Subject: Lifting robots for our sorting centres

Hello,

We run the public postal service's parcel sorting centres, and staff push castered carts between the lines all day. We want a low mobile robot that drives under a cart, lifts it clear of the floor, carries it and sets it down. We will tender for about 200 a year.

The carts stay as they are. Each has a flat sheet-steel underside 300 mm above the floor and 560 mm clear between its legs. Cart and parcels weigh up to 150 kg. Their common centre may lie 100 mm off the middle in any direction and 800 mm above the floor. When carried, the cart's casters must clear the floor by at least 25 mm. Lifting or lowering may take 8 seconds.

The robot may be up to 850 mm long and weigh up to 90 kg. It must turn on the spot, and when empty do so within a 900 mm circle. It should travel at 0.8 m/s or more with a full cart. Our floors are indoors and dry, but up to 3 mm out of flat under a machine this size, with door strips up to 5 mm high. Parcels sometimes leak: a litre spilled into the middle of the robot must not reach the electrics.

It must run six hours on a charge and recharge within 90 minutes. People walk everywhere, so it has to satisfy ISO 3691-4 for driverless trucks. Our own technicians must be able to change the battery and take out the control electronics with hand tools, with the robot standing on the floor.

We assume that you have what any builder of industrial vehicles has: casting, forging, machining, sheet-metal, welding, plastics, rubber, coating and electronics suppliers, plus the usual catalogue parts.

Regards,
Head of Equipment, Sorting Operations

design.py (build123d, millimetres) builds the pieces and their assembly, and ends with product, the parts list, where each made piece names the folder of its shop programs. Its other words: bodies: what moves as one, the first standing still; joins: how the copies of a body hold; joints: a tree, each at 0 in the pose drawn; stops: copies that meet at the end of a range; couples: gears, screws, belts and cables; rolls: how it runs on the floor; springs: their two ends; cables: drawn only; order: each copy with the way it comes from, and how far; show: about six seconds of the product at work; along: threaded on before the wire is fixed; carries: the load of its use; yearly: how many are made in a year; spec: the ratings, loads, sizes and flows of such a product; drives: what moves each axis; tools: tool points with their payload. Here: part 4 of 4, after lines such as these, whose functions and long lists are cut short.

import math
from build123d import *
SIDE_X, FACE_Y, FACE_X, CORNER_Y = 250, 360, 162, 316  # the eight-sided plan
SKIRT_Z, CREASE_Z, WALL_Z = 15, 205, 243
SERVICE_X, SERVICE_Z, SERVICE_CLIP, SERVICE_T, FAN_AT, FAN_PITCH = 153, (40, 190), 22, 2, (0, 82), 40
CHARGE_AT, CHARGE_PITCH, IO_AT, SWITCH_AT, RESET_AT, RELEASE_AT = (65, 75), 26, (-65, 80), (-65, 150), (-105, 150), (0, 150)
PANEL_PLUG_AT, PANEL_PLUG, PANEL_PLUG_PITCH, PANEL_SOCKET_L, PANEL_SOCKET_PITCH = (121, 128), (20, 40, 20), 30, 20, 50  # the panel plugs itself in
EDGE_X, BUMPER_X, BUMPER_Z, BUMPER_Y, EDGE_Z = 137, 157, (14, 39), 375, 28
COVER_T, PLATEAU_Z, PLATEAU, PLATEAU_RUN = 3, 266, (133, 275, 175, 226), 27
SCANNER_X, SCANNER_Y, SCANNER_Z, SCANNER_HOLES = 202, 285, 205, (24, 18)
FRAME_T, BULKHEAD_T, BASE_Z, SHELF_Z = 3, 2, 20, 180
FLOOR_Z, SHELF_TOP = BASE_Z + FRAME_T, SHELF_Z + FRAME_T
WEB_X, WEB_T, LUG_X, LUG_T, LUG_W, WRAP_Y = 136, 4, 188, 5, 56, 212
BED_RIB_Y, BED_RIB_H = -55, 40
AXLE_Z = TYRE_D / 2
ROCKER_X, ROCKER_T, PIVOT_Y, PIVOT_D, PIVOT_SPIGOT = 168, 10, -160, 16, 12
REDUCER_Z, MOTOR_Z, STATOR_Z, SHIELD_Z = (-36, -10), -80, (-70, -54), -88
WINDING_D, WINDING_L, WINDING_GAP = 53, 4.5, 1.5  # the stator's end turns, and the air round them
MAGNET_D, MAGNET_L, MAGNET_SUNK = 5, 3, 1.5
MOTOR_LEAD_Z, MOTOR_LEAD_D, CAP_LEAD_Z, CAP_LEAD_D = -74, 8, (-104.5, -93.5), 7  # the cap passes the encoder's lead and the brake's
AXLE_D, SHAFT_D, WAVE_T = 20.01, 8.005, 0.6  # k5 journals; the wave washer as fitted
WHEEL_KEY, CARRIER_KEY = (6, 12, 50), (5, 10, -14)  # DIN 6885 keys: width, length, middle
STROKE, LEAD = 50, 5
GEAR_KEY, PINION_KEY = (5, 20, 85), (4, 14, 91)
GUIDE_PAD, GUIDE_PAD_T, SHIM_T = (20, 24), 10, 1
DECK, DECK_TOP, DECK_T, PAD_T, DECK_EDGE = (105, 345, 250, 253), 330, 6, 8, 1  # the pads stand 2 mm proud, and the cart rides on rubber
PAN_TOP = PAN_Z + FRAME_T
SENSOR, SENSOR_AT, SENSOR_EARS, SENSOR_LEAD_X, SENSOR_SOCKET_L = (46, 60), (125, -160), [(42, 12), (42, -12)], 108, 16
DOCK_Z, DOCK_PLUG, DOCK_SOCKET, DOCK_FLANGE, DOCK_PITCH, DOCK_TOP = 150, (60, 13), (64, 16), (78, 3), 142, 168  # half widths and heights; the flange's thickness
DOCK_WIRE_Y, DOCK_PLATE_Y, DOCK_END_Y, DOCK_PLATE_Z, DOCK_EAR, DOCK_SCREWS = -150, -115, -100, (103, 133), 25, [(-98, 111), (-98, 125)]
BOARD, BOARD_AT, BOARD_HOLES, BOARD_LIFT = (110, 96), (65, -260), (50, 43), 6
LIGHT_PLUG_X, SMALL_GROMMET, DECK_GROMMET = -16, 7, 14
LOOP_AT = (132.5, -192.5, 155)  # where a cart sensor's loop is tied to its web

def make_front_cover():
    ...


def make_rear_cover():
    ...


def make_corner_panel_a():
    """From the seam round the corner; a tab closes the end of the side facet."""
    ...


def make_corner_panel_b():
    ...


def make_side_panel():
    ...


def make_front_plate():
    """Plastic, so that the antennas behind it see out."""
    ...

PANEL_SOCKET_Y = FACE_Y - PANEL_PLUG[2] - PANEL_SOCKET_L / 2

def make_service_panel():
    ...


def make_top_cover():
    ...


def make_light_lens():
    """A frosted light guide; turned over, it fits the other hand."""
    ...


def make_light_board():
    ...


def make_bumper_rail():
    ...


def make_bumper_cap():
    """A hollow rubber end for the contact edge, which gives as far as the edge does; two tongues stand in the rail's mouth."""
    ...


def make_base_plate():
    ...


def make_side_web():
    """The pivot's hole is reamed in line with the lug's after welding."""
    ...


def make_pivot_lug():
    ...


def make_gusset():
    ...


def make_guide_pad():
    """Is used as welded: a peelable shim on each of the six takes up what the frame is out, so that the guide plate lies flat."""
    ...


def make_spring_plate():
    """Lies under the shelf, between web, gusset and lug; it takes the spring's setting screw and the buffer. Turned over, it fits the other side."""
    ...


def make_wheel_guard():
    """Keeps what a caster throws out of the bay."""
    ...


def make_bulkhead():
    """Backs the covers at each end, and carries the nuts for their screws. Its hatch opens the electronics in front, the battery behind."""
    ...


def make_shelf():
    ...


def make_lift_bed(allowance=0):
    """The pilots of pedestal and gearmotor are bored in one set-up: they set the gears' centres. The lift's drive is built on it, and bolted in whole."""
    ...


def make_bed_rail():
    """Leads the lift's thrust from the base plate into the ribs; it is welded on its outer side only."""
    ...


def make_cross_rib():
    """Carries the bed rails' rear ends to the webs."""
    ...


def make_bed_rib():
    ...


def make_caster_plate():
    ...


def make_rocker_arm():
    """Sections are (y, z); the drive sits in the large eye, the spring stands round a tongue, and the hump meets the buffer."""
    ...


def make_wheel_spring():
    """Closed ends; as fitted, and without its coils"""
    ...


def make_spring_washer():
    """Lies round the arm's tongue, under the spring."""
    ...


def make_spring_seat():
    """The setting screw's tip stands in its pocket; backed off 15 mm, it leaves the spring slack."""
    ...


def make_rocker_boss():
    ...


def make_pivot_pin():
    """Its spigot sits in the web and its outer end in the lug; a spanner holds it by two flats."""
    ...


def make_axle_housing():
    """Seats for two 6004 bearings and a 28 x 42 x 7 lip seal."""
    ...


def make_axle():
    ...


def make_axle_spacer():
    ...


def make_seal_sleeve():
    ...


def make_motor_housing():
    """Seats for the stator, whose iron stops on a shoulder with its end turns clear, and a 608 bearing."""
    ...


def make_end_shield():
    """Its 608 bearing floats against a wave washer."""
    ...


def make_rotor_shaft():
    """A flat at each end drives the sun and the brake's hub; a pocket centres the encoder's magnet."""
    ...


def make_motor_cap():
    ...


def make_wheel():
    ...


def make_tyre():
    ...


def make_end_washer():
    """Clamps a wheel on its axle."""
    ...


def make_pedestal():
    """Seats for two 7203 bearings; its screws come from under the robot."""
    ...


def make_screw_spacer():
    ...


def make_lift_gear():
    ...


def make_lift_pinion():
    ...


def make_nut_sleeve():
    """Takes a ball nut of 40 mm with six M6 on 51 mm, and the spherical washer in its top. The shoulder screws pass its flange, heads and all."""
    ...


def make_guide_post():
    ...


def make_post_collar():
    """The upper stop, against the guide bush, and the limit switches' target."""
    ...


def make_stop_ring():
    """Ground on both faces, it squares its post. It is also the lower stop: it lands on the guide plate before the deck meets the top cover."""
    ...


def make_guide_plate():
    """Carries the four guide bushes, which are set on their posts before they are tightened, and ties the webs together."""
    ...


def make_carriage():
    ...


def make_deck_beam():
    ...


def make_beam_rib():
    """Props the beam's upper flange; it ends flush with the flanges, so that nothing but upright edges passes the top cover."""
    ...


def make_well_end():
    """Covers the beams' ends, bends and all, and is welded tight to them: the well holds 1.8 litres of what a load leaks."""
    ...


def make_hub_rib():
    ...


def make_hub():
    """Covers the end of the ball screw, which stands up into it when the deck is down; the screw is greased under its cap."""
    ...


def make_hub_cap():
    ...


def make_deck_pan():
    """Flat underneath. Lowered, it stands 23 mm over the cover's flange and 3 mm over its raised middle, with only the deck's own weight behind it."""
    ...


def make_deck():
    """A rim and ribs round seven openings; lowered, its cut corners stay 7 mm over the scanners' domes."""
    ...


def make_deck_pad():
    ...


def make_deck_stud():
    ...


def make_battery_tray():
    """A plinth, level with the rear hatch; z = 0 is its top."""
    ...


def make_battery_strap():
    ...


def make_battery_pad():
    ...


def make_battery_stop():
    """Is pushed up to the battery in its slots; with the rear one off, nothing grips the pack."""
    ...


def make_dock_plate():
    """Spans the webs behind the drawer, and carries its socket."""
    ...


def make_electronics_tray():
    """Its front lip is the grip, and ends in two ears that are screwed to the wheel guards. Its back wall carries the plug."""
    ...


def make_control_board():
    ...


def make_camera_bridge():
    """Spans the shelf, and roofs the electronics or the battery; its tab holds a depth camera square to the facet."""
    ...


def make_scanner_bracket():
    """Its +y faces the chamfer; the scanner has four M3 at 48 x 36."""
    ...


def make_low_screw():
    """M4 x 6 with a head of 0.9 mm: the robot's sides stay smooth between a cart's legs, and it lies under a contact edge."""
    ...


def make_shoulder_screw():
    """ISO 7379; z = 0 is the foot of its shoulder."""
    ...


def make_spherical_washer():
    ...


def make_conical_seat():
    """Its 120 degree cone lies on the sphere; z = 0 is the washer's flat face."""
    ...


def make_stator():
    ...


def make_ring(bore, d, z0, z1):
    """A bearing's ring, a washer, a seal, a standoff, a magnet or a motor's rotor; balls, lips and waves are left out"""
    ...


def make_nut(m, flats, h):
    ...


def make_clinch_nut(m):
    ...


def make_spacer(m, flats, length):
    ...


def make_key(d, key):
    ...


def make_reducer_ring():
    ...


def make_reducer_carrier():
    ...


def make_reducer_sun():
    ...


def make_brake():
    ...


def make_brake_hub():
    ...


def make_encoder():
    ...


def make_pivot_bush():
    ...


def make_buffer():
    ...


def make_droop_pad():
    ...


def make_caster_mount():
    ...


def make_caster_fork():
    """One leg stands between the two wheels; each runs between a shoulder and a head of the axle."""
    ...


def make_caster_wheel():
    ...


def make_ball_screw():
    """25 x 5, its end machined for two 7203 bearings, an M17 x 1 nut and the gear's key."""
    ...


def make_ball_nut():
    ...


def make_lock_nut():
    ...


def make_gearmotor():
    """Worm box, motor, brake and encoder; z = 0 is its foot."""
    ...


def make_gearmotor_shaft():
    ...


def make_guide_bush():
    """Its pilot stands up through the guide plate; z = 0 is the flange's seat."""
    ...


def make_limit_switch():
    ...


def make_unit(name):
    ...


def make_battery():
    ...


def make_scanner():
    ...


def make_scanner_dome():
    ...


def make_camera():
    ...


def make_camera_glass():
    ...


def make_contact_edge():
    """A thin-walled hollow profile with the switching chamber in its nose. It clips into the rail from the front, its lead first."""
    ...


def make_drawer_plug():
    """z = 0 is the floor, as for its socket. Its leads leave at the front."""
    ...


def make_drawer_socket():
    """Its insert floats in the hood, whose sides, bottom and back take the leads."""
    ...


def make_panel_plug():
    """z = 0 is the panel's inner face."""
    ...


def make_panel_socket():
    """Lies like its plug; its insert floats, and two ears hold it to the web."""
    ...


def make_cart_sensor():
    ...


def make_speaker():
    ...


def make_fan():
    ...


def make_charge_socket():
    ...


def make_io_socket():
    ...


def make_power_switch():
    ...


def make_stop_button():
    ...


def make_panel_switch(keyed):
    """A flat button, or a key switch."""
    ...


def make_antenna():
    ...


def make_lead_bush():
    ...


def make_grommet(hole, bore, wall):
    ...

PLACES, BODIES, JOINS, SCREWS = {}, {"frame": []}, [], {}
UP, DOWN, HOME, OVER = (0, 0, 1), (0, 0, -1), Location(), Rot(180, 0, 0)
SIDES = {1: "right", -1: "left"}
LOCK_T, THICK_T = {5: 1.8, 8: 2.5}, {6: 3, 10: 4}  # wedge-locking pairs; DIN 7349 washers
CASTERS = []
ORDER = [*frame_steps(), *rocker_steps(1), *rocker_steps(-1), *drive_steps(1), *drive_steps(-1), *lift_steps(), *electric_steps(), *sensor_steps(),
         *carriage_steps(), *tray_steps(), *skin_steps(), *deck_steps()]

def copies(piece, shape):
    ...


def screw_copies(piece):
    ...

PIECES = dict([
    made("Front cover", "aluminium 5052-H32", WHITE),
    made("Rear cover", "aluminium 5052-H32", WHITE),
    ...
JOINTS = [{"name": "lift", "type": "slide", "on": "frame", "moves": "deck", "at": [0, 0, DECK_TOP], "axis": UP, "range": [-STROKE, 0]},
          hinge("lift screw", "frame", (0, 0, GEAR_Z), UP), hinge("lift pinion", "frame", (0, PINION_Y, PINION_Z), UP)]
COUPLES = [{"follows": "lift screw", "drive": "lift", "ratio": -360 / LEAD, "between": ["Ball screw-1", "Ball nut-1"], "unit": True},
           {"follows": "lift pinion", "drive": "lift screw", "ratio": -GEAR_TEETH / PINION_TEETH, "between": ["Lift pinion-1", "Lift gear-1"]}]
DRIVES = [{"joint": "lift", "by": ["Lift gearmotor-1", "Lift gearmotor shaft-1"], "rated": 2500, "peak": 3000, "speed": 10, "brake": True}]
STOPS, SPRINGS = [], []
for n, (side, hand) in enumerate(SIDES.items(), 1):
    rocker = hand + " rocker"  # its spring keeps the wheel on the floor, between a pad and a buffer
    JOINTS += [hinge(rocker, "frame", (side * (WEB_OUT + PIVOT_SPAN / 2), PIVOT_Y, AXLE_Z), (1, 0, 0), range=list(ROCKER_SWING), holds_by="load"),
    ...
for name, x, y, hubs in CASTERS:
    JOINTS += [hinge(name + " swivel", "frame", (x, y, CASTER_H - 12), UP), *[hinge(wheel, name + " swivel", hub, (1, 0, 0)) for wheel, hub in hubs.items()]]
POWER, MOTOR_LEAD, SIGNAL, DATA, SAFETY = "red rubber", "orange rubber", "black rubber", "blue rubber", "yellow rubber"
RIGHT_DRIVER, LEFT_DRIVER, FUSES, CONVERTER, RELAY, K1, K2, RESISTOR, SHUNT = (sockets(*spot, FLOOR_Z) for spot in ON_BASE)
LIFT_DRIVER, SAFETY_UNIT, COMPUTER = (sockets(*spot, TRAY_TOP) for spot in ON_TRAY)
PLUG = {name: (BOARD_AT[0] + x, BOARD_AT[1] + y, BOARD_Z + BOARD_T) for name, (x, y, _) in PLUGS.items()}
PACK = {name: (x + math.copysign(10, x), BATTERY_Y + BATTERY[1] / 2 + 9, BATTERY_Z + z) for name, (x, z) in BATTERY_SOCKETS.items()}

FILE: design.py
# Terminals behind the service panel: the part's place, the terminal's offset across and up, and its depth.
TERMINALS = {"charge": (CHARGE_AT, 0, 12, 11), "power": (SWITCH_AT, 0, -2.4, 12), "reset": (RESET_AT, 0, -7.5, 16), "fan": (FAN_AT, -25, 13, 7.5),
             "io": (IO_AT, 0, 6, 8.5), "io to release": (IO_AT, 0, 0, 11),
             "release": (RELEASE_AT, -7.5, 0, 16), "release from io": (RELEASE_AT, 7.5, 0, 16), "release from pack": (RELEASE_AT, -5.3, -5.3, 16)}
PANEL = {name: (u - x, FACE_Y - depth, z + v) for name, ((x, z), u, v, depth) in TERMINALS.items()}
# The faces at which leads enter the drawer's socket, and the panel's plug and socket.
HOOD_X, HOOD_Z = DOCK_SOCKET[0], DOCK_Z - DOCK_SOCKET[1]
PANEL_SIDE_X, PANEL_BACK_Y = PANEL_PLUG[0] / 2 - PANEL_PLUG_AT[0], PANEL_SOCKET_Y - PANEL_SOCKET_L / 2
CART_TIE = {side: (side * LOOP_AT[0], *LOOP_AT[1:]) for side in SIDES}
# A drive's leads: where each leaves along the axle and from what radius, how high its loop stands, and where it is tied to the bed rib's post.
DRIVE_LEADS = {"motor": (MOTOR_LEAD_Z, WINDING_D / 2, 145, 77.5), "brake": (CAP_LEAD_Z[1], 23, 135, 70), "encoder": (CAP_LEAD_Z[0], 16, 135, 65)}


def drive_loop(side, name):
    """Up from the drive and down to the post: the loop rolls as the rocker swings."""
    z, radius, top, tie = DRIVE_LEADS[name]
    return [(side * (ROCKER_X + z), 0, AXLE_Z + radius), (side * (ROCKER_X + z), 0, top), (side * tie, BED_RIB_Y - 7, top)]


def lead(d, finish, corners, moving=None):
    """A cable from plug to plug, bent round each corner at over three diameters. moving: the body that carries its first end.
    From the deck it hangs through the beam's grommet, and a free loop of 20 mm radius, which rolls through the stroke, leads up to its first corner."""
    points = [Vector(p) for p in corners]
    ways = [(b - a).normalized() for a, b in zip(points, points[1:])]
    through = [(points[0], ways[0])]
    for corner, before, after in zip(points[1:], ways, ways[1:]):
        reach = 3.2 * d * math.tan(math.radians(before.get_angle(after)) / 2)
        through += [(corner - before * reach, before), (corner + after * reach, after)]
    through.append((points[-1], ways[-1]))
    through = [spot for spot, last in zip(through[::-1], [None, *through[::-1]]) if not last or (last[0] - spot[0]).dot(spot[1]) > 0.5][::-1]
    through[0] = points[0], ways[0]
    if moving == "deck":
        through[:0] = [(Vector(math.copysign(SENSOR_LEAD_X, points[0].X), SENSOR_AT[1], z), DOWN) for z in (PAN_TOP - SENSOR_SOCKET_L, LOOP_AT[2] + STROKE / 2)]
    elif moving:
        del through[2:4]  # the arch over a drive is free
    return {"d": d, "finish": finish, "through": [[moving if moving and k < 2 else "frame", [round(v, 2) for v in p], [round(v, 3) for v in way]] for k, (p, way) in enumerate(through)]}


def docked(d, finish, in_frame, on_drawer, moving=None):
    """The two lengths of a lead that passes the drawer's connector."""
    return lead(d, finish, in_frame, moving), lead(d, finish, on_drawer)


CABLES = [
    # In the frame
    lead(6, POWER, [PACK["plus"], (-130, 319, 160), (-130, 167.5, 160), (-130, 127.5, 120), (-50, 127.5, 120), (-50, 105, 97.5), K1["in"]]),  # battery plus
    lead(6, POWER, [K1["out"], (-50, 75, 107.5), (-5, 75, 107.5), K2["in"]]),  # contactor link
    lead(3, POWER, [K2["in tap"], (10, 75, 95), (70, 75, 95), (70, 90, 80), RESISTOR["in"]]),  # to the precharge resistor
    lead(3, POWER, [RESISTOR["out"], (40, 90, 95), (25, 90, 95), (10, 105, 95), K2["out tap"]]),  # from the precharge resistor
    lead(7, POWER, [PACK["charge"], (-60, 319, 120), (-92.5, 330, 120), (PANEL_SIDE_X, 330, 120)]),  # charging
    lead(3, POWER, [PACK["reserve"], (-92.5, 319, 140), (-102.5, 325, 140), (PANEL_SIDE_X, 325, 140)]),  # reserve supply
    lead(6, POWER, [K2["out"], (-5, 105, 135), (-27.5, 127.5, 135), (-107.5, 127.5, 135), (-130, 105, 135), (-130, -55, 135), (-130, -105, 85), (-130, -180, 85), (-20, -290, 85),
                    FUSES["plus"]]),  # motor rail plus
    lead(6, SIGNAL, [PACK["minus"], (130, 319, 120), (130, 297.5, 142.5), (130, -47.5, 142.5), (130, -105, 85), (130, -180, 85), (20, -290, 85),
                     FUSES["minus"]]),  # motor rail minus
    lead(6, POWER, [FUSES["right"], (20, -310, 90), (52.5, -277.5, 90), (85, -277.5, 90), (85, -300, 67.5), RIGHT_DRIVER["supply"]]),  # right driver's supply
    lead(6, POWER, [FUSES["left"], (-20, -310, 85), (-70, -260, 85), (-105, -260, 85), (-105, -300, 85), (-65, -300, 85), LEFT_DRIVER["supply"]]),  # left driver's supply
    lead(4.5, POWER, [FUSES["clamp"], (0, -290, 80), (0, -254, 80), SHUNT["in"]]),  # shunt regulator
    lead(6, MOTOR_LEAD, [*drive_loop(1, "motor"), (77.5, -62, 57.5), (132.5, -62, 57.5), (132.5, -165, 57.5), (132.5, -187.5, 80), (97.5, -187.5, 80), (65, -220, 80),
                         RIGHT_DRIVER["motor"]], "right rocker"),  # right motor
    lead(4, SIGNAL, [*drive_loop(1, "encoder"), (65, -62, 72.5), (65, -192.5, 72.5), (85, -212.5, 72.5), (85, -235, 72.5),
                     RIGHT_DRIVER["encoder"]], "right rocker"),  # right encoder
    lead(4, SAFETY, [*drive_loop(1, "brake"), (70, -62, 70), (70, -180, 70), (70, -195, 85), (-90, -195, 85), RELAY["right"]], "right rocker"),  # right brake
    lead(6, MOTOR_LEAD, [*drive_loop(-1, "motor"), (-77.5, -62, 40), (-132.5, -62, 40), (-132.5, -172.5, 40), (-132.5, -172.5, 80), (-85, -220, 80),
                         LEFT_DRIVER["motor"]], "left rocker"),  # left motor
    lead(4, SIGNAL, [*drive_loop(-1, "encoder"), (-65, -62, 72.5), (-65, -235, 72.5), LEFT_DRIVER["encoder"]], "left rocker"),  # left encoder
    lead(4, SAFETY, [*drive_loop(-1, "brake"), (-70, -62, 72.5), (-70, -150, 72.5), RELAY["left"]], "left rocker"),  # left brake
    lead(3, DATA, [RIGHT_DRIVER["can out"], (65, -285, 67.5), (-50, -285, 67.5), (-65, -270, 67.5), LEFT_DRIVER["can in"]]),  # CAN to the left driver
    lead(3, SAFETY, [RELAY["release"], (-90, -135, 65), (-130, -95, 65), (-130, -30, 130), (-130, 112.5, 130), (-130, 127.5, 115), (-130, PANEL_BACK_Y, 115)]),  # brake release
    *[lead(4.5, SAFETY, [(side * x, y, SCANNER_Z + 29) for x, y in ((183.2, 247.4), (177, 235), (215.5, 110), (215.5, -110), (177, -235), (183.2, -247.4))])
      for side in SIDES],  # each rear scanner to the front one on its side
    # From the frame to the drawer: to its socket, and from its plug
    *docked(4.5, POWER, [FUSES["lift"], (0, -310, 90), (0, -127.5, 90), (0, -127.5, HOOD_Z)],
                        [LIFT_DRIVER["supply"], (92.5, -170, 150), (57.5, -170, 150), (57.5, DOCK_WIRE_Y, 150)]),  # lift driver's supply
    *docked(4.5, MOTOR_LEAD, [(10, -122.5, 88), (10, -122.5, HOOD_Z)],
                             [LIFT_DRIVER["motor"], (12.5, -190, 150), (12.5, DOCK_WIRE_Y, 150)]),  # lift motor
    *docked(4, SIGNAL, [(20, -122.5, 88), (20, -122.5, HOOD_Z)],
                       [LIFT_DRIVER["encoder"], (27.5, -170, 150), (27.5, DOCK_WIRE_Y, 150)]),  # lift encoder
    *docked(3, SAFETY, [(0, -122.5, 88), (0, -122.5, HOOD_Z)],
                       [LIFT_DRIVER["brake"], (12.5, -170, 145), (12.5, DOCK_WIRE_Y, 145)]),  # lift brake
    *docked(4.5, POWER, [PACK["logic"], (130, 319, 160), (130, -122.5, 160), (HOOD_X, -122.5, 160)],
                        [PLUG["battery"], (110, -235, 140), (57.5, -182.5, 140), (57.5, DOCK_WIRE_Y, 140)]),  # logic supply and battery data
    *docked(4.5, POWER, [(-130, PANEL_BACK_Y, 127.5), (-130, 182.5, 127.5), (-130, 165, 145), (-130, 135, 115), (-130, 107.5, 142.5), (-130, -122.5, 142.5),
                         (-HOOD_X, -122.5, 142.5)],
                        [PLUG["switch"], (110, -260, 140), (52.5, -202.5, 140), (52.5, DOCK_WIRE_Y, 140)]),  # power switch
    *docked(4.5, POWER, [CONVERTER["in"], (80, -140, 70), (80, -107.5, 102.5), (80, -107.5, 137.5), (HOOD_X, -107.5, 137.5)],
                        [PLUG["converter"], (110, -280, 145), (57.5, -227.5, 145), (57.5, DOCK_WIRE_Y, 145)]),  # converter's supply
    *docked(4.5, POWER, [CONVERTER["out"], (80, -190, 82.5), (17.5, -127.5, 82.5), (17.5, -127.5, HOOD_Z)],
                        [COMPUTER["supply"], (-105, -230, 157.5), (-57.5, -182.5, 157.5), (-57.5, DOCK_WIRE_Y, 157.5)]),  # computer's supply
    *docked(4, SAFETY, [RELAY["safety"], (-90, -165, 77.5), (-55, -130, 77.5), (-55, -130, HOOD_Z)],
                       [SAFETY_UNIT["brakes"], (-90, -192.5, 150), (-57.5, -160, 150), (-57.5, DOCK_WIRE_Y, 150)]),  # the wheel brakes' supply and the relay's check contact
    *docked(3, SAFETY, [RIGHT_DRIVER["torque off"], (65, -250, 70), (65, -232.5, 87.5), (65, -172.5, 87.5), (22.5, -130, 87.5), (22.5, -130, HOOD_Z)],
                       [SAFETY_UNIT["right drive"], (-60, -192.5, 157.5), (-45, -177.5, 157.5), (-45, DOCK_WIRE_Y, 157.5)]),  # right torque off
    *docked(3, SAFETY, [RIGHT_DRIVER["speed"], (65, -300, 72.5), (47.5, -282.5, 72.5), (5, -282.5, 72.5), (5, -262.5, 92.5), (5, -130, 92.5), (5, -130, HOOD_Z)],
                       [SAFETY_UNIT["right speed"], (-45, -180, 152.5), (-45, DOCK_WIRE_Y, 152.5)]),  # right encoder's two channels
    *docked(3, SAFETY, [(187.9, 322.4, 140), (181.7, 310, 140), (130, 310, 140), (130, 295, 155), (130, -122.5, 155), (HOOD_X, -122.5, 155)],
                       [SAFETY_UNIT["right stop"], (-15, -167.5, 145), (-15, DOCK_WIRE_Y, 145)]),  # right stop button
    *docked(3, SAFETY, [(183.2, -247.4, 217.5), (177, -235, 217.5), (155, -235, 217.5), (155, -202.5, 185), (155, -152.5, 185), (112.5, -152.5, 185), (112.5, -127.5, 160),
                        (HOOD_X, -127.5, 160)],
                       [SAFETY_UNIT["right scanner"], (-75, -180, 150), (-60, -180, 150), (-50, -170, 150), (-50, DOCK_WIRE_Y, 150)]),  # right scanner's protective field
    *docked(4.5, DATA, [(183.2, -247.4, 222.5), (177, -235, 222.5), (137.5, -235, 222.5), (137.5, -210, 197.5), (137.5, -147.5, 197.5), (112.5, -147.5, 172.5),
                        (112.5, -127.5, 152.5), (HOOD_X, -127.5, 152.5)],
                       [COMPUTER["right scanner"], (-25, -230, 157.5), (-25, DOCK_WIRE_Y, 157.5)]),  # right scanner's supply and data
    *docked(3, SAFETY, [LEFT_DRIVER["torque off"], (-85, -250, 77.5), (-62.5, -227.5, 77.5), (-62.5, -142.5, 77.5), (-50, -130, 77.5), (-50, -130, HOOD_Z)],
                       [SAFETY_UNIT["left drive"], (-75, -192.5, 145), (-52.5, -170, 145), (-52.5, DOCK_WIRE_Y, 145)]),  # left torque off
    *docked(3, SAFETY, [LEFT_DRIVER["speed"], (-85, -300, 80), (-60, -275, 80), (-60, -145, 80), (-45, -130, 80), (-45, -130, HOOD_Z)],
                       [SAFETY_UNIT["left speed"], (-60, -180, 142.5), (-47.5, -180, 155), (-47.5, DOCK_WIRE_Y, 155)]),  # left encoder's two channels
    *docked(3, SAFETY, [(-187.9, 322.4, 140), (-181.7, 310, 140), (-130, 310, 140), (-130, 177.5, 140), (-130, 167.5, 150), (-117.5, 155, 150), (-130, 142.5, 150),
                        (-130, -125, 150), (-HOOD_X, -125, 150)],
                       [SAFETY_UNIT["left stop"], (-90, -167.5, 165), (-52.5, -167.5, 165), (-52.5, -155, 152.5), (-52.5, DOCK_WIRE_Y, 152.5)]),  # left stop button
    *docked(3, SAFETY, [(-183.2, -247.4, 217.5), (-177, -235, 217.5), (-160, -235, 217.5), (-160, -205, 187.5), (-160, -175, 187.5), (-130, -145, 187.5), (-130, -145, 160),
                        (-130, -127.5, 142.5), (-HOOD_X, -127.5, 142.5)],
                       [SAFETY_UNIT["left scanner"], (-90, -180, 152.5), (-70, -160, 152.5), (-57.5, -160, 140), (-57.5, DOCK_WIRE_Y, 140)]),  # left scanner's protective field
    *docked(4.5, DATA, [(-183.2, -247.4, 222.5), (-177, -235, 222.5), (-127.5, -235, 222.5), (-127.5, -152.5, 222.5), (-127.5, -152.5, 155), (-105, -130, 155),
                        (-HOOD_X, -130, 155)],
                       [COMPUTER["left scanner"], (-85, -290, 157.5), (-30, -235, 157.5), (-30, DOCK_WIRE_Y, 157.5)]),  # left scanner's supply and data
    *docked(3, SAFETY, [K1["coil"], (-65, 90, 112.5), (-87.5, 67.5, 112.5), (-127.5, 67.5, 152.5), (-127.5, -122.5, 152.5), (-HOOD_X, -122.5, 152.5)],
                       [SAFETY_UNIT["first contactor"], (-60, -167.5, 147.5), (-47.5, -167.5, 160), (-47.5, DOCK_WIRE_Y, 160)]),  # first contactor's coil and mirror contact
    *docked(3, SAFETY, [K2["coil"], (10, 90, 105), (-15, 65, 105), (-75, 65, 105), (-127.5, 65, 157.5), (-127.5, -122.5, 157.5), (-HOOD_X, -122.5, 157.5)],
                       [SAFETY_UNIT["second contactor"], (-45, -167.5, 147.5), (-45, DOCK_WIRE_Y, 147.5)]),  # second contactor's coil and mirror contact
    *docked(3, SAFETY, [(-125, -361, 28), (-125, -355, 28), (-125, -342.5, 28), (-42.5, -342.5, 28), (-42.5, -127.5, 28), (-42.5, -127.5, HOOD_Z)],
                       [SAFETY_UNIT["front edge"], (-30, -180, 145), (-30, DOCK_WIRE_Y, 145)]),  # front contact edge
    *docked(3, SAFETY, [(125, 361, 28), (125, 355, 28), (125, 342.5, 28), (110, 342.5, 42.5), (127.5, 342.5, 60), (127.5, 342.5, 105), (127.5, 297.5, 150), (127.5, -122.5, 150),
                        (HOOD_X, -122.5, 150)],
                       [SAFETY_UNIT["rear edge"], (-30, -167.5, 145), (-42.5, -155, 145), (-42.5, DOCK_WIRE_Y, 145)]),  # rear contact edge
    *docked(3, SAFETY, [(-122.5, PANEL_BACK_Y, 130), (-122.5, 312.5, 130), (-122.5, 302.5, 120), (-122.5, 155, 120), (-122.5, 120, 155), (-122.5, 100, 155), (-132.5, 90, 155),
                        (-132.5, -125, 155), (-HOOD_X, -125, 155)],
                       [SAFETY_UNIT["reset"], (-75, -167.5, 150), (-75, -180, 162.5), (-45, -180, 162.5), (-32.5, -180, 150), (-32.5, DOCK_WIRE_Y, 150)]),  # reset button
    *docked(3, DATA, [RIGHT_DRIVER["can in"], (85, -270, 90), (67.5, -252.5, 90), (67.5, -170, 90), (27.5, -130, 90), (27.5, -130, HOOD_Z)],
                     [LIFT_DRIVER["can out"], (77.5, -190, 150), (52.5, -165, 150), (52.5, DOCK_WIRE_Y, 150)]),  # CAN to the right driver

    *docked(3, DATA, [(40, -329.9, 217.2), (40, -312, 212.5), (40, -305, 212.5), (40, -282.5, 190), (70, -282.5, 190), (152.5, -200, 190), (152.5, -152.5, 190),
                      (112.5, -152.5, 190), (112.5, -152.5, 170), (112.5, -130, 147.5), (HOOD_X, -130, 147.5)],
                     [COMPUTER["front camera"], (-65, -290, 152.5), (-40, -265, 152.5), (-40, DOCK_WIRE_Y, 152.5)]),  # front camera
    *docked(3, DATA, [(-40, 329.9, 217.2), (-40, 312, 212.5), (-40, 300, 212.5), (-77.5, 300, 212.5), (-127.5, 250, 212.5), (-127.5, 212.5, 212.5), (-127.5, 162.5, 162.5),
                      (-127.5, -122.5, 162.5), (-HOOD_X, -122.5, 162.5)],
                     [COMPUTER["rear camera"], (-85, -230, 155), (-42.5, -187.5, 155), (-42.5, DOCK_WIRE_Y, 155)]),  # rear camera
    *docked(2, SIGNAL, [(0, -270, 175), (0, -92.5, 175), (0, -92.5, 160), (0, DOCK_END_Y, 160)],
                       [COMPUTER["speaker"], (-45, -290, 150), (-37.5, -282.5, 150), (-37.5, DOCK_WIRE_Y, 150)]),  # speaker
    *docked(3, SIGNAL, [(198.9, -310.7, 190.5), (191, -295, 190), (142.5, -295, 190), (142.5, -215, 190), (142.5, -205, 200), (142.5, -145, 200), (130, -145, 187.5),
                        (130, -145, 167.5), (130, -125, 147.5), (HOOD_X, -125, 147.5)],
                       [PLUG["light 1"], (90, -300, 145), (52.5, -262.5, 145), (52.5, DOCK_WIRE_Y, 145)]),  # front right light
    *docked(3, SIGNAL, [(-198.9, -310.7, 190.5), (-191, -295, 190), (-135, -295, 190), (-135, -212.5, 190), (-135, -200, 202.5), (-135, -147.5, 202.5), (-110, -147.5, 177.5),
                        (-110, -130, 160), (-HOOD_X, -130, 160)],
                       [PLUG["light 2"], (30, -300, 155), (30, DOCK_WIRE_Y, 155)]),  # front left light
    *docked(3, SIGNAL, [(-198.9, 310.7, 190.5), (-191, 295, 190), (-130, 295, 190), (-130, 217.5, 190), (-130, 205, 202.5), (-130, 162.5, 160), (-130, -125, 160),
                        (-HOOD_X, -125, 160)],
                       [PLUG["light 3"], (30, -220, 140), (47.5, -202.5, 140), (47.5, DOCK_WIRE_Y, 140)]),  # rear left light
    *docked(3, SIGNAL, [(198.9, 310.7, 190.5), (191, 295, 190), (155, 295, 190), (155, 200, 190), (120, 200, 190), (120, 200, 165), (132.5, 187.5, 165), (132.5, -122.5, 165),
                        (132.5, -122.5, 145), (HOOD_X, -122.5, 145)],
                       [PLUG["light 4"], (45, -220, 145), (45, DOCK_WIRE_Y, 145)]),  # rear right light
    *docked(3, SIGNAL, [(-156.5, 90, 78), (-167.5, 90, 78), (-167.5, 130, 78), (-132.5, 130, 78), (-132.5, 82.5, 125), (-122.5, 72.5, 125), (-122.5, 55, 142.5),
                        (-122.5, -67.5, 142.5), (-60, -67.5, 142.5), (-60, DOCK_END_Y, 142.5)],
                       [PLUG["limit 1"], (60, -220, 132.5), (42.5, -220, 150), (42.5, DOCK_WIRE_Y, 150)]),  # upper limit switch
    *docked(3, SIGNAL, [(-156.5, 90, 34), (-167.5, 90, 34), (-167.5, 130, 72.5), (-130, 130, 72.5), (-130, 82.5, 120), (-120, 72.5, 120), (-120, 55, 137.5), (-120, -67.5, 137.5),
                        (-60, -67.5, 137.5), (-60, DOCK_END_Y, 137.5)],
                       [PLUG["limit 2"], (75, -220, 150), (47.5, -192.5, 150), (47.5, DOCK_WIRE_Y, 150)]),  # lower limit switch
    *docked(3, SIGNAL, [CART_TIE[1], (132.5, -192.5, 165), (132.5, -152.5, 165), (120, -140, 165), (120, -140, 145), (107.5, -127.5, 145), (HOOD_X, -127.5, 145)],
                       [PLUG["cart 1"], (90, -220, 152.5), (50, -180, 152.5), (50, DOCK_WIRE_Y, 152.5)], "deck"),  # right cart sensor
    *docked(3, SIGNAL, [CART_TIE[-1], (-132.5, -192.5, 165), (-132.5, -152.5, 165), (-110, -130, 165), (-110, -130, 145), (-HOOD_X, -130, 145)],
                       [PLUG["cart 2"], (45, -300, 152.5), (45, DOCK_WIRE_Y, 152.5)], "deck"),  # left cart sensor
    *docked(2, SIGNAL, [(-122.5, PANEL_BACK_Y, 122.5), (-122.5, 310, 122.5), (-122.5, 302.5, 115), (-122.5, 125, 115), (-122.5, 125, 135), (-132.5, 125, 145),
                        (-132.5, -125, 145), (-HOOD_X, -125, 145)],
                       [PLUG["fan"], (60, -300, 147.5), (50, -290, 147.5), (50, DOCK_WIRE_Y, 147.5)]),  # fan
    *docked(4, DATA, [(-127.5, PANEL_BACK_Y, 120), (-127.5, 150, 120), (-112.5, 135, 120), (-80, 135, 120), (-80, 120, 105), (-80, 62.5, 105), (-122.5, 62.5, 147.5),
                      (-122.5, -67.5, 147.5), (-60, -67.5, 147.5), (-60, DOCK_END_Y, 147.5)],
                     [PLUG["io"], (20, -280, 140), (20, DOCK_WIRE_Y, 140)]),  # plant I/O
    # On the drawer
    lead(3, SAFETY, [SAFETY_UNIT["lift"], (-15, -180, 145), (17.5, -180, 145), (27.5, -190, 145), (42.5, -190, 145), LIFT_DRIVER["torque off"]]),  # lift torque off
    lead(3, DATA, [COMPUTER["safety"], (-65, -230, 152.5), (-65, -212.5, 152.5), (-45, -192.5, 152.5), SAFETY_UNIT["status"]]),  # safety controller's state, to the computer
    lead(3, SIGNAL, [PLUG["safety"], (20, -235, 125), (-2.5, -235, 147.5), (-2.5, -220, 147.5), (-30, -192.5, 147.5), SAFETY_UNIT["supply"]]),  # safety controller's supply
    lead(3, DATA, [COMPUTER["board"], (-45, -230, 162.5), (-15, -260, 162.5), (20, -260, 127.5), PLUG["computer"]]),  # computer to control board
    lead(3, DATA, [PLUG["can"], (75, -300, 157.5), (62.5, -287.5, 157.5), (62.5, -187.5, 157.5), (62.5, -170, 140), LIFT_DRIVER["can in"]]),  # CAN to the lift driver
    lead(2, DATA, [(55, -359, 160), (55, -345, 160), (115, -345, 160), (115, -325, 160), (-25, -325, 160), (-25, -290, 160),
                   COMPUTER["right antenna"]]),  # right antenna, with slack to lay the front cover aside
    lead(2, DATA, [(-55, -359, 160), (-55, -345, 160), (10, -345, 160), (10, -330, 160), (-105, -330, 160), (-105, -290, 160),
                   COMPUTER["left antenna"]]),  # left antenna, the same
    # On the service panel, to its plug
    lead(7, POWER, [PANEL["charge"], (-65, 349, 115), (PANEL_SIDE_X, 349, 115)]),  # charge socket
    lead(2, SIGNAL, [PANEL["fan"], (-40, 352.5, 95), (-40, 352.5, 121), (PANEL_SIDE_X, 352.5, 121)]),  # fan
    lead(4, DATA, [PANEL["io"], (65, 351.5, 125), (PANEL_SIDE_X, 351.5, 125)]),  # plant socket
    lead(3, SAFETY, [PANEL["reset"], (105, 344, 125), (PANEL_SIDE_X, 344, 125)]),  # reset button
    lead(4.5, POWER, [PANEL["power"], (65, 348, 131), (PANEL_SIDE_X, 348, 131)]),  # power switch
    lead(3, SAFETY, [PANEL["release"], (-60, 344, 150), (-67.5, 344, 142.5), (PANEL_SIDE_X, 344, 142.5)]),  # brake release
    lead(3, POWER, [PANEL["release from pack"], (-12.5, 344, 137.5), (PANEL_SIDE_X, 344, 137.5)]),  # reserve supply
    lead(3, POWER, [PANEL["io to release"], (65, 338.5, 80), (65, 338.5, 150), (30, 338.5, 150), (20, 344, 150), PANEL["release from io"]]),  # outside supply for the brakes
]

if __name__ == "__main__":
    assembly = Compound(children=[
        *copies("Front cover", make_front_cover()),  # Front cover
        *copies("Rear cover", make_rear_cover()),  # Rear cover
        *copies("Corner panel A", make_corner_panel_a()),  # Corner panel A
        *copies("Corner panel B", make_corner_panel_b()),  # Corner panel B
        *copies("Side panel", make_side_panel()),  # Side panel
        *copies("Front plate", make_front_plate()),  # Front plate
        *copies("Service panel", make_service_panel()),  # Service panel
        *copies("Top cover", make_top_cover()),  # Top cover
        *copies("Light lens", make_light_lens()),  # Light lens
        *copies("Light board", make_light_board()),  # Light board
        *copies("Bumper rail", make_bumper_rail()),  # Bumper rail
        *copies("Bumper cap", make_bumper_cap()),  # Bumper cap
        *copies("Base plate", make_base_plate()),  # Base plate
        *copies("Side web", make_side_web()),  # Side web
        *copies("Pivot lug", make_pivot_lug()),  # Pivot lug
        *copies("Gusset", make_gusset()),  # Gusset
        *copies("Bulkhead", make_bulkhead()),  # Bulkhead
        *copies("Shelf", make_shelf()),  # Shelf
        *copies("Lift bed", make_lift_bed()),  # Lift bed
        *copies("Cross rib", make_cross_rib()),  # Cross rib
        *copies("Bed rib", make_bed_rib()),  # Bed rib
        *copies("Battery tray", make_battery_tray()),  # Battery tray
        *copies("Battery strap", make_battery_strap()),  # Battery strap
        *copies("Caster plate", make_caster_plate()),  # Caster plate
        *copies("Rocker arm", make_rocker_arm()),  # Rocker arm
        *copies("Spring plate", make_spring_plate()),  # Spring plate
        *copies("Rocker boss", make_rocker_boss()),  # Rocker boss
        *copies("Pivot pin", make_pivot_pin()),  # Pivot pin
        *copies("Axle housing", make_axle_housing()),  # Axle housing
        *copies("Axle", make_axle()),  # Axle
        *copies("Axle spacer", make_axle_spacer()),  # Axle spacer
        *copies("Seal sleeve", make_seal_sleeve()),  # Seal sleeve
        *copies("Motor housing", make_motor_housing()),  # Motor housing
        *copies("End shield", make_end_shield()),  # End shield
        *copies("Rotor shaft", make_rotor_shaft()),  # Rotor shaft
        *copies("Motor cap", make_motor_cap()),  # Motor cap
        *copies("Wheel", make_wheel()),  # Wheel
        *copies("Tyre", make_tyre()),  # Tyre
        *copies("End washer", make_end_washer()),  # End washer
        *copies("Pedestal", make_pedestal()),  # Pedestal
        *copies("Screw spacer", make_screw_spacer()),  # Screw spacer
        *copies("Lift gear", make_lift_gear()),  # Lift gear
        *copies("Lift pinion", make_lift_pinion()),  # Lift pinion
        *copies("Nut sleeve", make_nut_sleeve()),  # Nut sleeve
        *copies("Guide post", make_guide_post()),  # Guide post
        *copies("Post collar", make_post_collar()),  # Post collar
        *copies("Stop ring", make_stop_ring()),  # Stop ring
        *copies("Guide plate", make_guide_plate()),  # Guide plate
        *copies("Carriage", make_carriage()),  # Carriage
        *copies("Deck beam", make_deck_beam()),  # Deck beam
        *copies("Well end", make_well_end()),  # Well end
        *copies("Hub rib", make_hub_rib()),  # Hub rib
        *copies("Hub", make_hub()),  # Hub
        *copies("Hub cap", make_hub_cap()),  # Hub cap
        *copies("Deck pan", make_deck_pan()),  # Deck pan
        *copies("Deck", make_deck()),  # Deck
        *copies("Deck pad", make_deck_pad()),  # Deck pad
        *copies("Deck stud", make_deck_stud()),  # Deck stud
        *copies("Battery stop", make_battery_stop()),  # Battery stop
        *copies("Electronics tray", make_electronics_tray()),  # Electronics tray
        *copies("Camera bridge", make_camera_bridge()),  # Camera bridge
        *copies("Scanner bracket", make_scanner_bracket()),  # Scanner bracket
        *copies("Battery pad", make_battery_pad()),  # Battery pad
        *copies("Control board", make_control_board()),  # Control board
        *copies("Wheel guard", make_wheel_guard()),  # Wheel guard
        *copies("Guide pad", make_guide_pad()),  # Guide pad
        *copies("Beam rib", make_beam_rib()),  # Beam rib
        *copies("Bed rail", make_bed_rail()),  # Bed rail
        *copies("Dock plate", make_dock_plate()),  # Dock plate
        *copies("Wheel spring", make_wheel_spring()),  # Wheel spring
        *copies("Spring washer", make_spring_washer()),  # Spring washer
        *copies("Spring seat", make_spring_seat()),  # Spring seat
        *copies("Buffer", make_buffer()),  # Buffer
        *copies("Grommet", make_grommet(16, 10, WEB_T)),  # Grommet
        *copies("Small grommet", make_grommet(SMALL_GROMMET, 4.6, FRAME_T)),  # Small grommet
        *copies("Deck grommet", make_grommet(DECK_GROMMET, 10.5, FRAME_T)),  # Deck grommet
        *copies("Droop pad", make_droop_pad()),  # Droop pad
        *copies("Drawer plug", make_drawer_plug()),  # Drawer plug
        *copies("Drawer socket", make_drawer_socket()),  # Drawer socket
        *copies("Panel plug", make_panel_plug()),  # Panel plug
        *copies("Panel socket", make_panel_socket()),  # Panel socket
        *copies("Spring lock nut", make_nut(10, 16, 5)),  # Spring lock nut
        *copies("Guide shim", make_ring(6.4, 15, 0, SHIM_T)),  # Guide shim
        *copies("Dock shim", make_ring(4.3, 9, 0, SHIM_T)),  # Dock shim
        *copies("Shunt regulator", make_unit("Shunt regulator")),  # Shunt regulator
        *copies("Lead bush", make_lead_bush()),  # Lead bush
        *copies("Clinch nut M3", make_clinch_nut(3)),  # Clinch nut M3
        *copies("Clinch nut M4", make_clinch_nut(4)),  # Clinch nut M4
        *copies("Clinch nut M5", make_clinch_nut(5)),  # Clinch nut M5
        *copies("Clinch nut M6", make_clinch_nut(6)),  # Clinch nut M6
        *copies("Lock nut M3", make_nut(3, 5.5, 4)),  # Lock nut M3
        *copies("Lock washer M5", make_ring(5.4, 9, 0, LOCK_T[5])),  # Lock washer M5
        *copies("Lock washer M8", make_ring(8.7, 13.5, 0, LOCK_T[8])),  # Lock washer M8
        *copies("Pivot washer", make_ring(6.4, 17, 0, THICK_T[6])),  # Pivot washer
        *copies("Post washer", make_ring(10.5, 25, 0, THICK_T[10])),  # Post washer
        *copies("Spherical washer", make_spherical_washer()),  # Spherical washer
        *copies("Conical seat", make_conical_seat()),  # Conical seat
        *copies("Shoulder screw", make_shoulder_screw()),  # Shoulder screw
        *copies("Low head screw", make_low_screw()),  # Low head screw
        *copies("Wave washer", make_ring(17, 21.7, 0, WAVE_T)),  # Wave washer
        *copies("Caster mount", make_caster_mount()),  # Caster mount
        *copies("Caster fork", make_caster_fork()),  # Caster fork
        *copies("Caster wheel", make_caster_wheel()),  # Caster wheel
        *copies("Pivot bush", make_pivot_bush()),  # Pivot bush
        *copies("Bearing 6004 outer ring", make_ring(27, 42, 0, 12)),  # Bearing 6004 outer ring
        *copies("Bearing 6004 inner ring", make_ring(20, 27, 0, 12)),  # Bearing 6004 inner ring
        *copies("Bearing 608 outer ring", make_ring(12.5, 22, 0, 7)),  # Bearing 608 outer ring
        *copies("Bearing 608 inner ring", make_ring(8, 12.5, 0, 7)),  # Bearing 608 inner ring
        *copies("Bearing 7203 outer ring", make_ring(25.1, 40, 0, 12)),  # Bearing 7203 outer ring
        *copies("Bearing 7203 inner ring", make_ring(17, 25, 0, 12)),  # Bearing 7203 inner ring
        *copies("Lip seal", make_ring(28, 42, 0, 7)),  # Lip seal
        *copies("Reducer ring", make_reducer_ring()),  # Reducer ring
        *copies("Reducer carrier", make_reducer_carrier()),  # Reducer carrier
        *copies("Reducer sun", make_reducer_sun()),  # Reducer sun
        *copies("Stator", make_stator()),  # Stator
        *copies("Rotor", make_ring(12.04, 33, *STATOR_Z)),  # Rotor
        *copies("Brake", make_brake()),  # Brake
        *copies("Brake hub", make_brake_hub()),  # Brake hub
        *copies("Encoder magnet", make_ring(0, MAGNET_D, 0, MAGNET_L)),  # Encoder magnet
        *copies("Encoder", make_encoder()),  # Encoder
        *copies("Wheel key", make_key(20, WHEEL_KEY)),  # Wheel key
        *copies("Carrier key", make_key(16, CARRIER_KEY)),  # Carrier key
        *copies("Gear key", make_key(17, GEAR_KEY)),  # Gear key
        *copies("Pinion key", make_key(12, PINION_KEY)),  # Pinion key
        *copies("Lift gearmotor", make_gearmotor()),  # Lift gearmotor
        *copies("Lift gearmotor shaft", make_gearmotor_shaft()),  # Lift gearmotor shaft
        *copies("Pinion washer", make_ring(5.3, 15, 0, 1.2)),  # Pinion washer
        *copies("Ball screw", make_ball_screw()),  # Ball screw
        *copies("Ball nut", make_ball_nut()),  # Ball nut
        *copies("Lock nut", make_lock_nut()),  # Lock nut
        *copies("Guide bush", make_guide_bush()),  # Guide bush
        *copies("Limit switch", make_limit_switch()),  # Limit switch
        *copies("Limit switch nut", make_nut(8, 13, 4)),  # Limit switch nut
        *copies("Motor driver", make_unit("Motor driver")),  # Motor driver
        *copies("Computer", make_unit("Computer")),  # Computer
        *copies("Safety controller", make_unit("Safety controller")),  # Safety controller
        *copies("Brake relay", make_unit("Brake relay")),  # Brake relay
        *copies("Precharge resistor", make_unit("Precharge resistor")),  # Precharge resistor
        *copies("Converter", make_unit("Converter")),  # Converter
        *copies("Contactor", make_unit("Contactor")),  # Contactor
        *copies("Fuse block", make_unit("Fuse block")),  # Fuse block
        *copies("Battery", make_battery()),  # Battery
        *copies("Low cover spacer", make_spacer(3, 5.5, WALL_Z - SHELF_TOP)),  # Low cover spacer
        *copies("High cover spacer", make_spacer(3, 5.5, PLATEAU_Z - COVER_T - SHELF_TOP)),  # High cover spacer
        *copies("Board standoff", make_ring(3, 4.2, 0, BULKHEAD_T + BOARD_LIFT)),  # Board standoff
        *copies("Scanner", make_scanner()),  # Scanner
        *copies("Scanner dome", make_scanner_dome()),  # Scanner dome
        *copies("Camera", make_camera()),  # Camera
        *copies("Camera glass", make_camera_glass()),  # Camera glass
        *copies("Speaker", make_speaker()),  # Speaker
        *copies("Contact edge", make_contact_edge()),  # Contact edge
        *copies("Antenna", make_antenna()),  # Antenna
        *copies("Stop button", make_stop_button()),  # Stop button
        *copies("Stop button nut", make_nut(16, 24, 8)),  # Stop button nut
        *copies("Reset button", make_panel_switch(keyed=False)),  # Reset button
        *copies("Brake release switch", make_panel_switch(keyed=True)),  # Brake release switch
        *copies("Panel nut", make_nut(16, 24, 8)),  # Panel nut
        *copies("Power switch", make_power_switch()),  # Power switch
        *copies("Fan", make_fan()),  # Fan
        *copies("Charge socket", make_charge_socket()),  # Charge socket
        *copies("IO socket", make_io_socket()),  # IO socket
        *copies("IO socket nut", make_nut(12, 18, 6)),  # IO socket nut
        *copies("Cart sensor", make_cart_sensor()),  # Cart sensor
        *screw_copies("Button screw M3x5"),  # Button screw M3x5
        *screw_copies("Button screw M3x6"),  # Button screw M3x6
        *screw_copies("Button screw M3x8"),  # Button screw M3x8
        *screw_copies("Button screw M3x12"),  # Button screw M3x12
        *screw_copies("Button screw M3x20"),  # Button screw M3x20
        *screw_copies("Button screw M3x25"),  # Button screw M3x25
        *screw_copies("Button screw M3x30"),  # Button screw M3x30
        *screw_copies("Button screw M4x6"),  # Button screw M4x6
        *screw_copies("Button screw M4x8"),  # Button screw M4x8
        *screw_copies("Button screw M5x8"),  # Button screw M5x8
        *screw_copies("Button screw M5x16"),  # Button screw M5x16
        *screw_copies("Button screw M6x20"),  # Button screw M6x20
        *screw_copies("Button screw M6x25"),  # Button screw M6x25
        *screw_copies("Cap screw M3x6"),  # Cap screw M3x6
        *screw_copies("Cap screw M3x8"),  # Cap screw M3x8
        *screw_copies("Cap screw M3x20"),  # Cap screw M3x20
        *screw_copies("Cap screw M4x8"),  # Cap screw M4x8
        *screw_copies("Cap screw M4x90"),  # Cap screw M4x90
        *screw_copies("Cap screw M5x6"),  # Cap screw M5x6
        *screw_copies("Cap screw M5x10"),  # Cap screw M5x10
        *screw_copies("Cap screw M5x12"),  # Cap screw M5x12
        *screw_copies("Cap screw M6x10"),  # Cap screw M6x10
        *screw_copies("Cap screw M6x16"),  # Cap screw M6x16
        *screw_copies("Cap screw M6x25"),  # Cap screw M6x25
        *screw_copies("Cap screw M8x20"),  # Cap screw M8x20
        *screw_copies("Cap screw M10x30"),  # Cap screw M10x30
        *screw_copies("Cap screw M10x40"),  # Cap screw M10x40
        *screw_copies("Countersunk screw M3x10"),  # Countersunk screw M3x10
        *screw_copies("Countersunk screw M8x20"),  # Countersunk screw M8x20
    ])

PAYLOAD = 150
product = {
    "name": "Slim lifting mobile robot, 150 kg",
    "yearly": 200,
    "pieces": PIECES,
    "bodies": BODIES,
    "joins": JOINS,
    "joints": JOINTS,
    "stops": STOPS,
    "springs": SPRINGS,
    "couples": COUPLES,
    "drives": DRIVES,
    "tools": [{"on": "Deck-1", "at": [0, 0, DECK_TOP], "payload_kg": PAYLOAD}],
    "rolls": {"along": [0, -1, 0], "wheels": [["right wheel", "Tyre-1"], ["left wheel", "Tyre-2"], *[[wheel, *BODIES[wheel]] for *_, hubs in CASTERS for wheel in hubs]]},
    "carries": [{"on": ["Deck-1", *[f"Deck pad-{n}" for n in (1, 2, 3, 4)]], "newtons": round(9.81 * PAYLOAD)}],
    "cables": CABLES,
    "order": ORDER,
    "show": [{"move": {"lift": -STROKE}, "seconds": 1.3}, {"move": {"roll": -450}, "seconds": 1.2}, {"move": {"roll": 0}, "seconds": 1.2},
             {"move": {"lift": 0}, "seconds": 1.3}, {"move": {"roll": 500}, "seconds": 1.5}],
    "spec": {"size": [2 * BUMPER_Y, 2 * SIDE_X, DECK_TOP], "grams": 81000, "volts": 25.6, "watts": 123, "run_hours": 6},
}
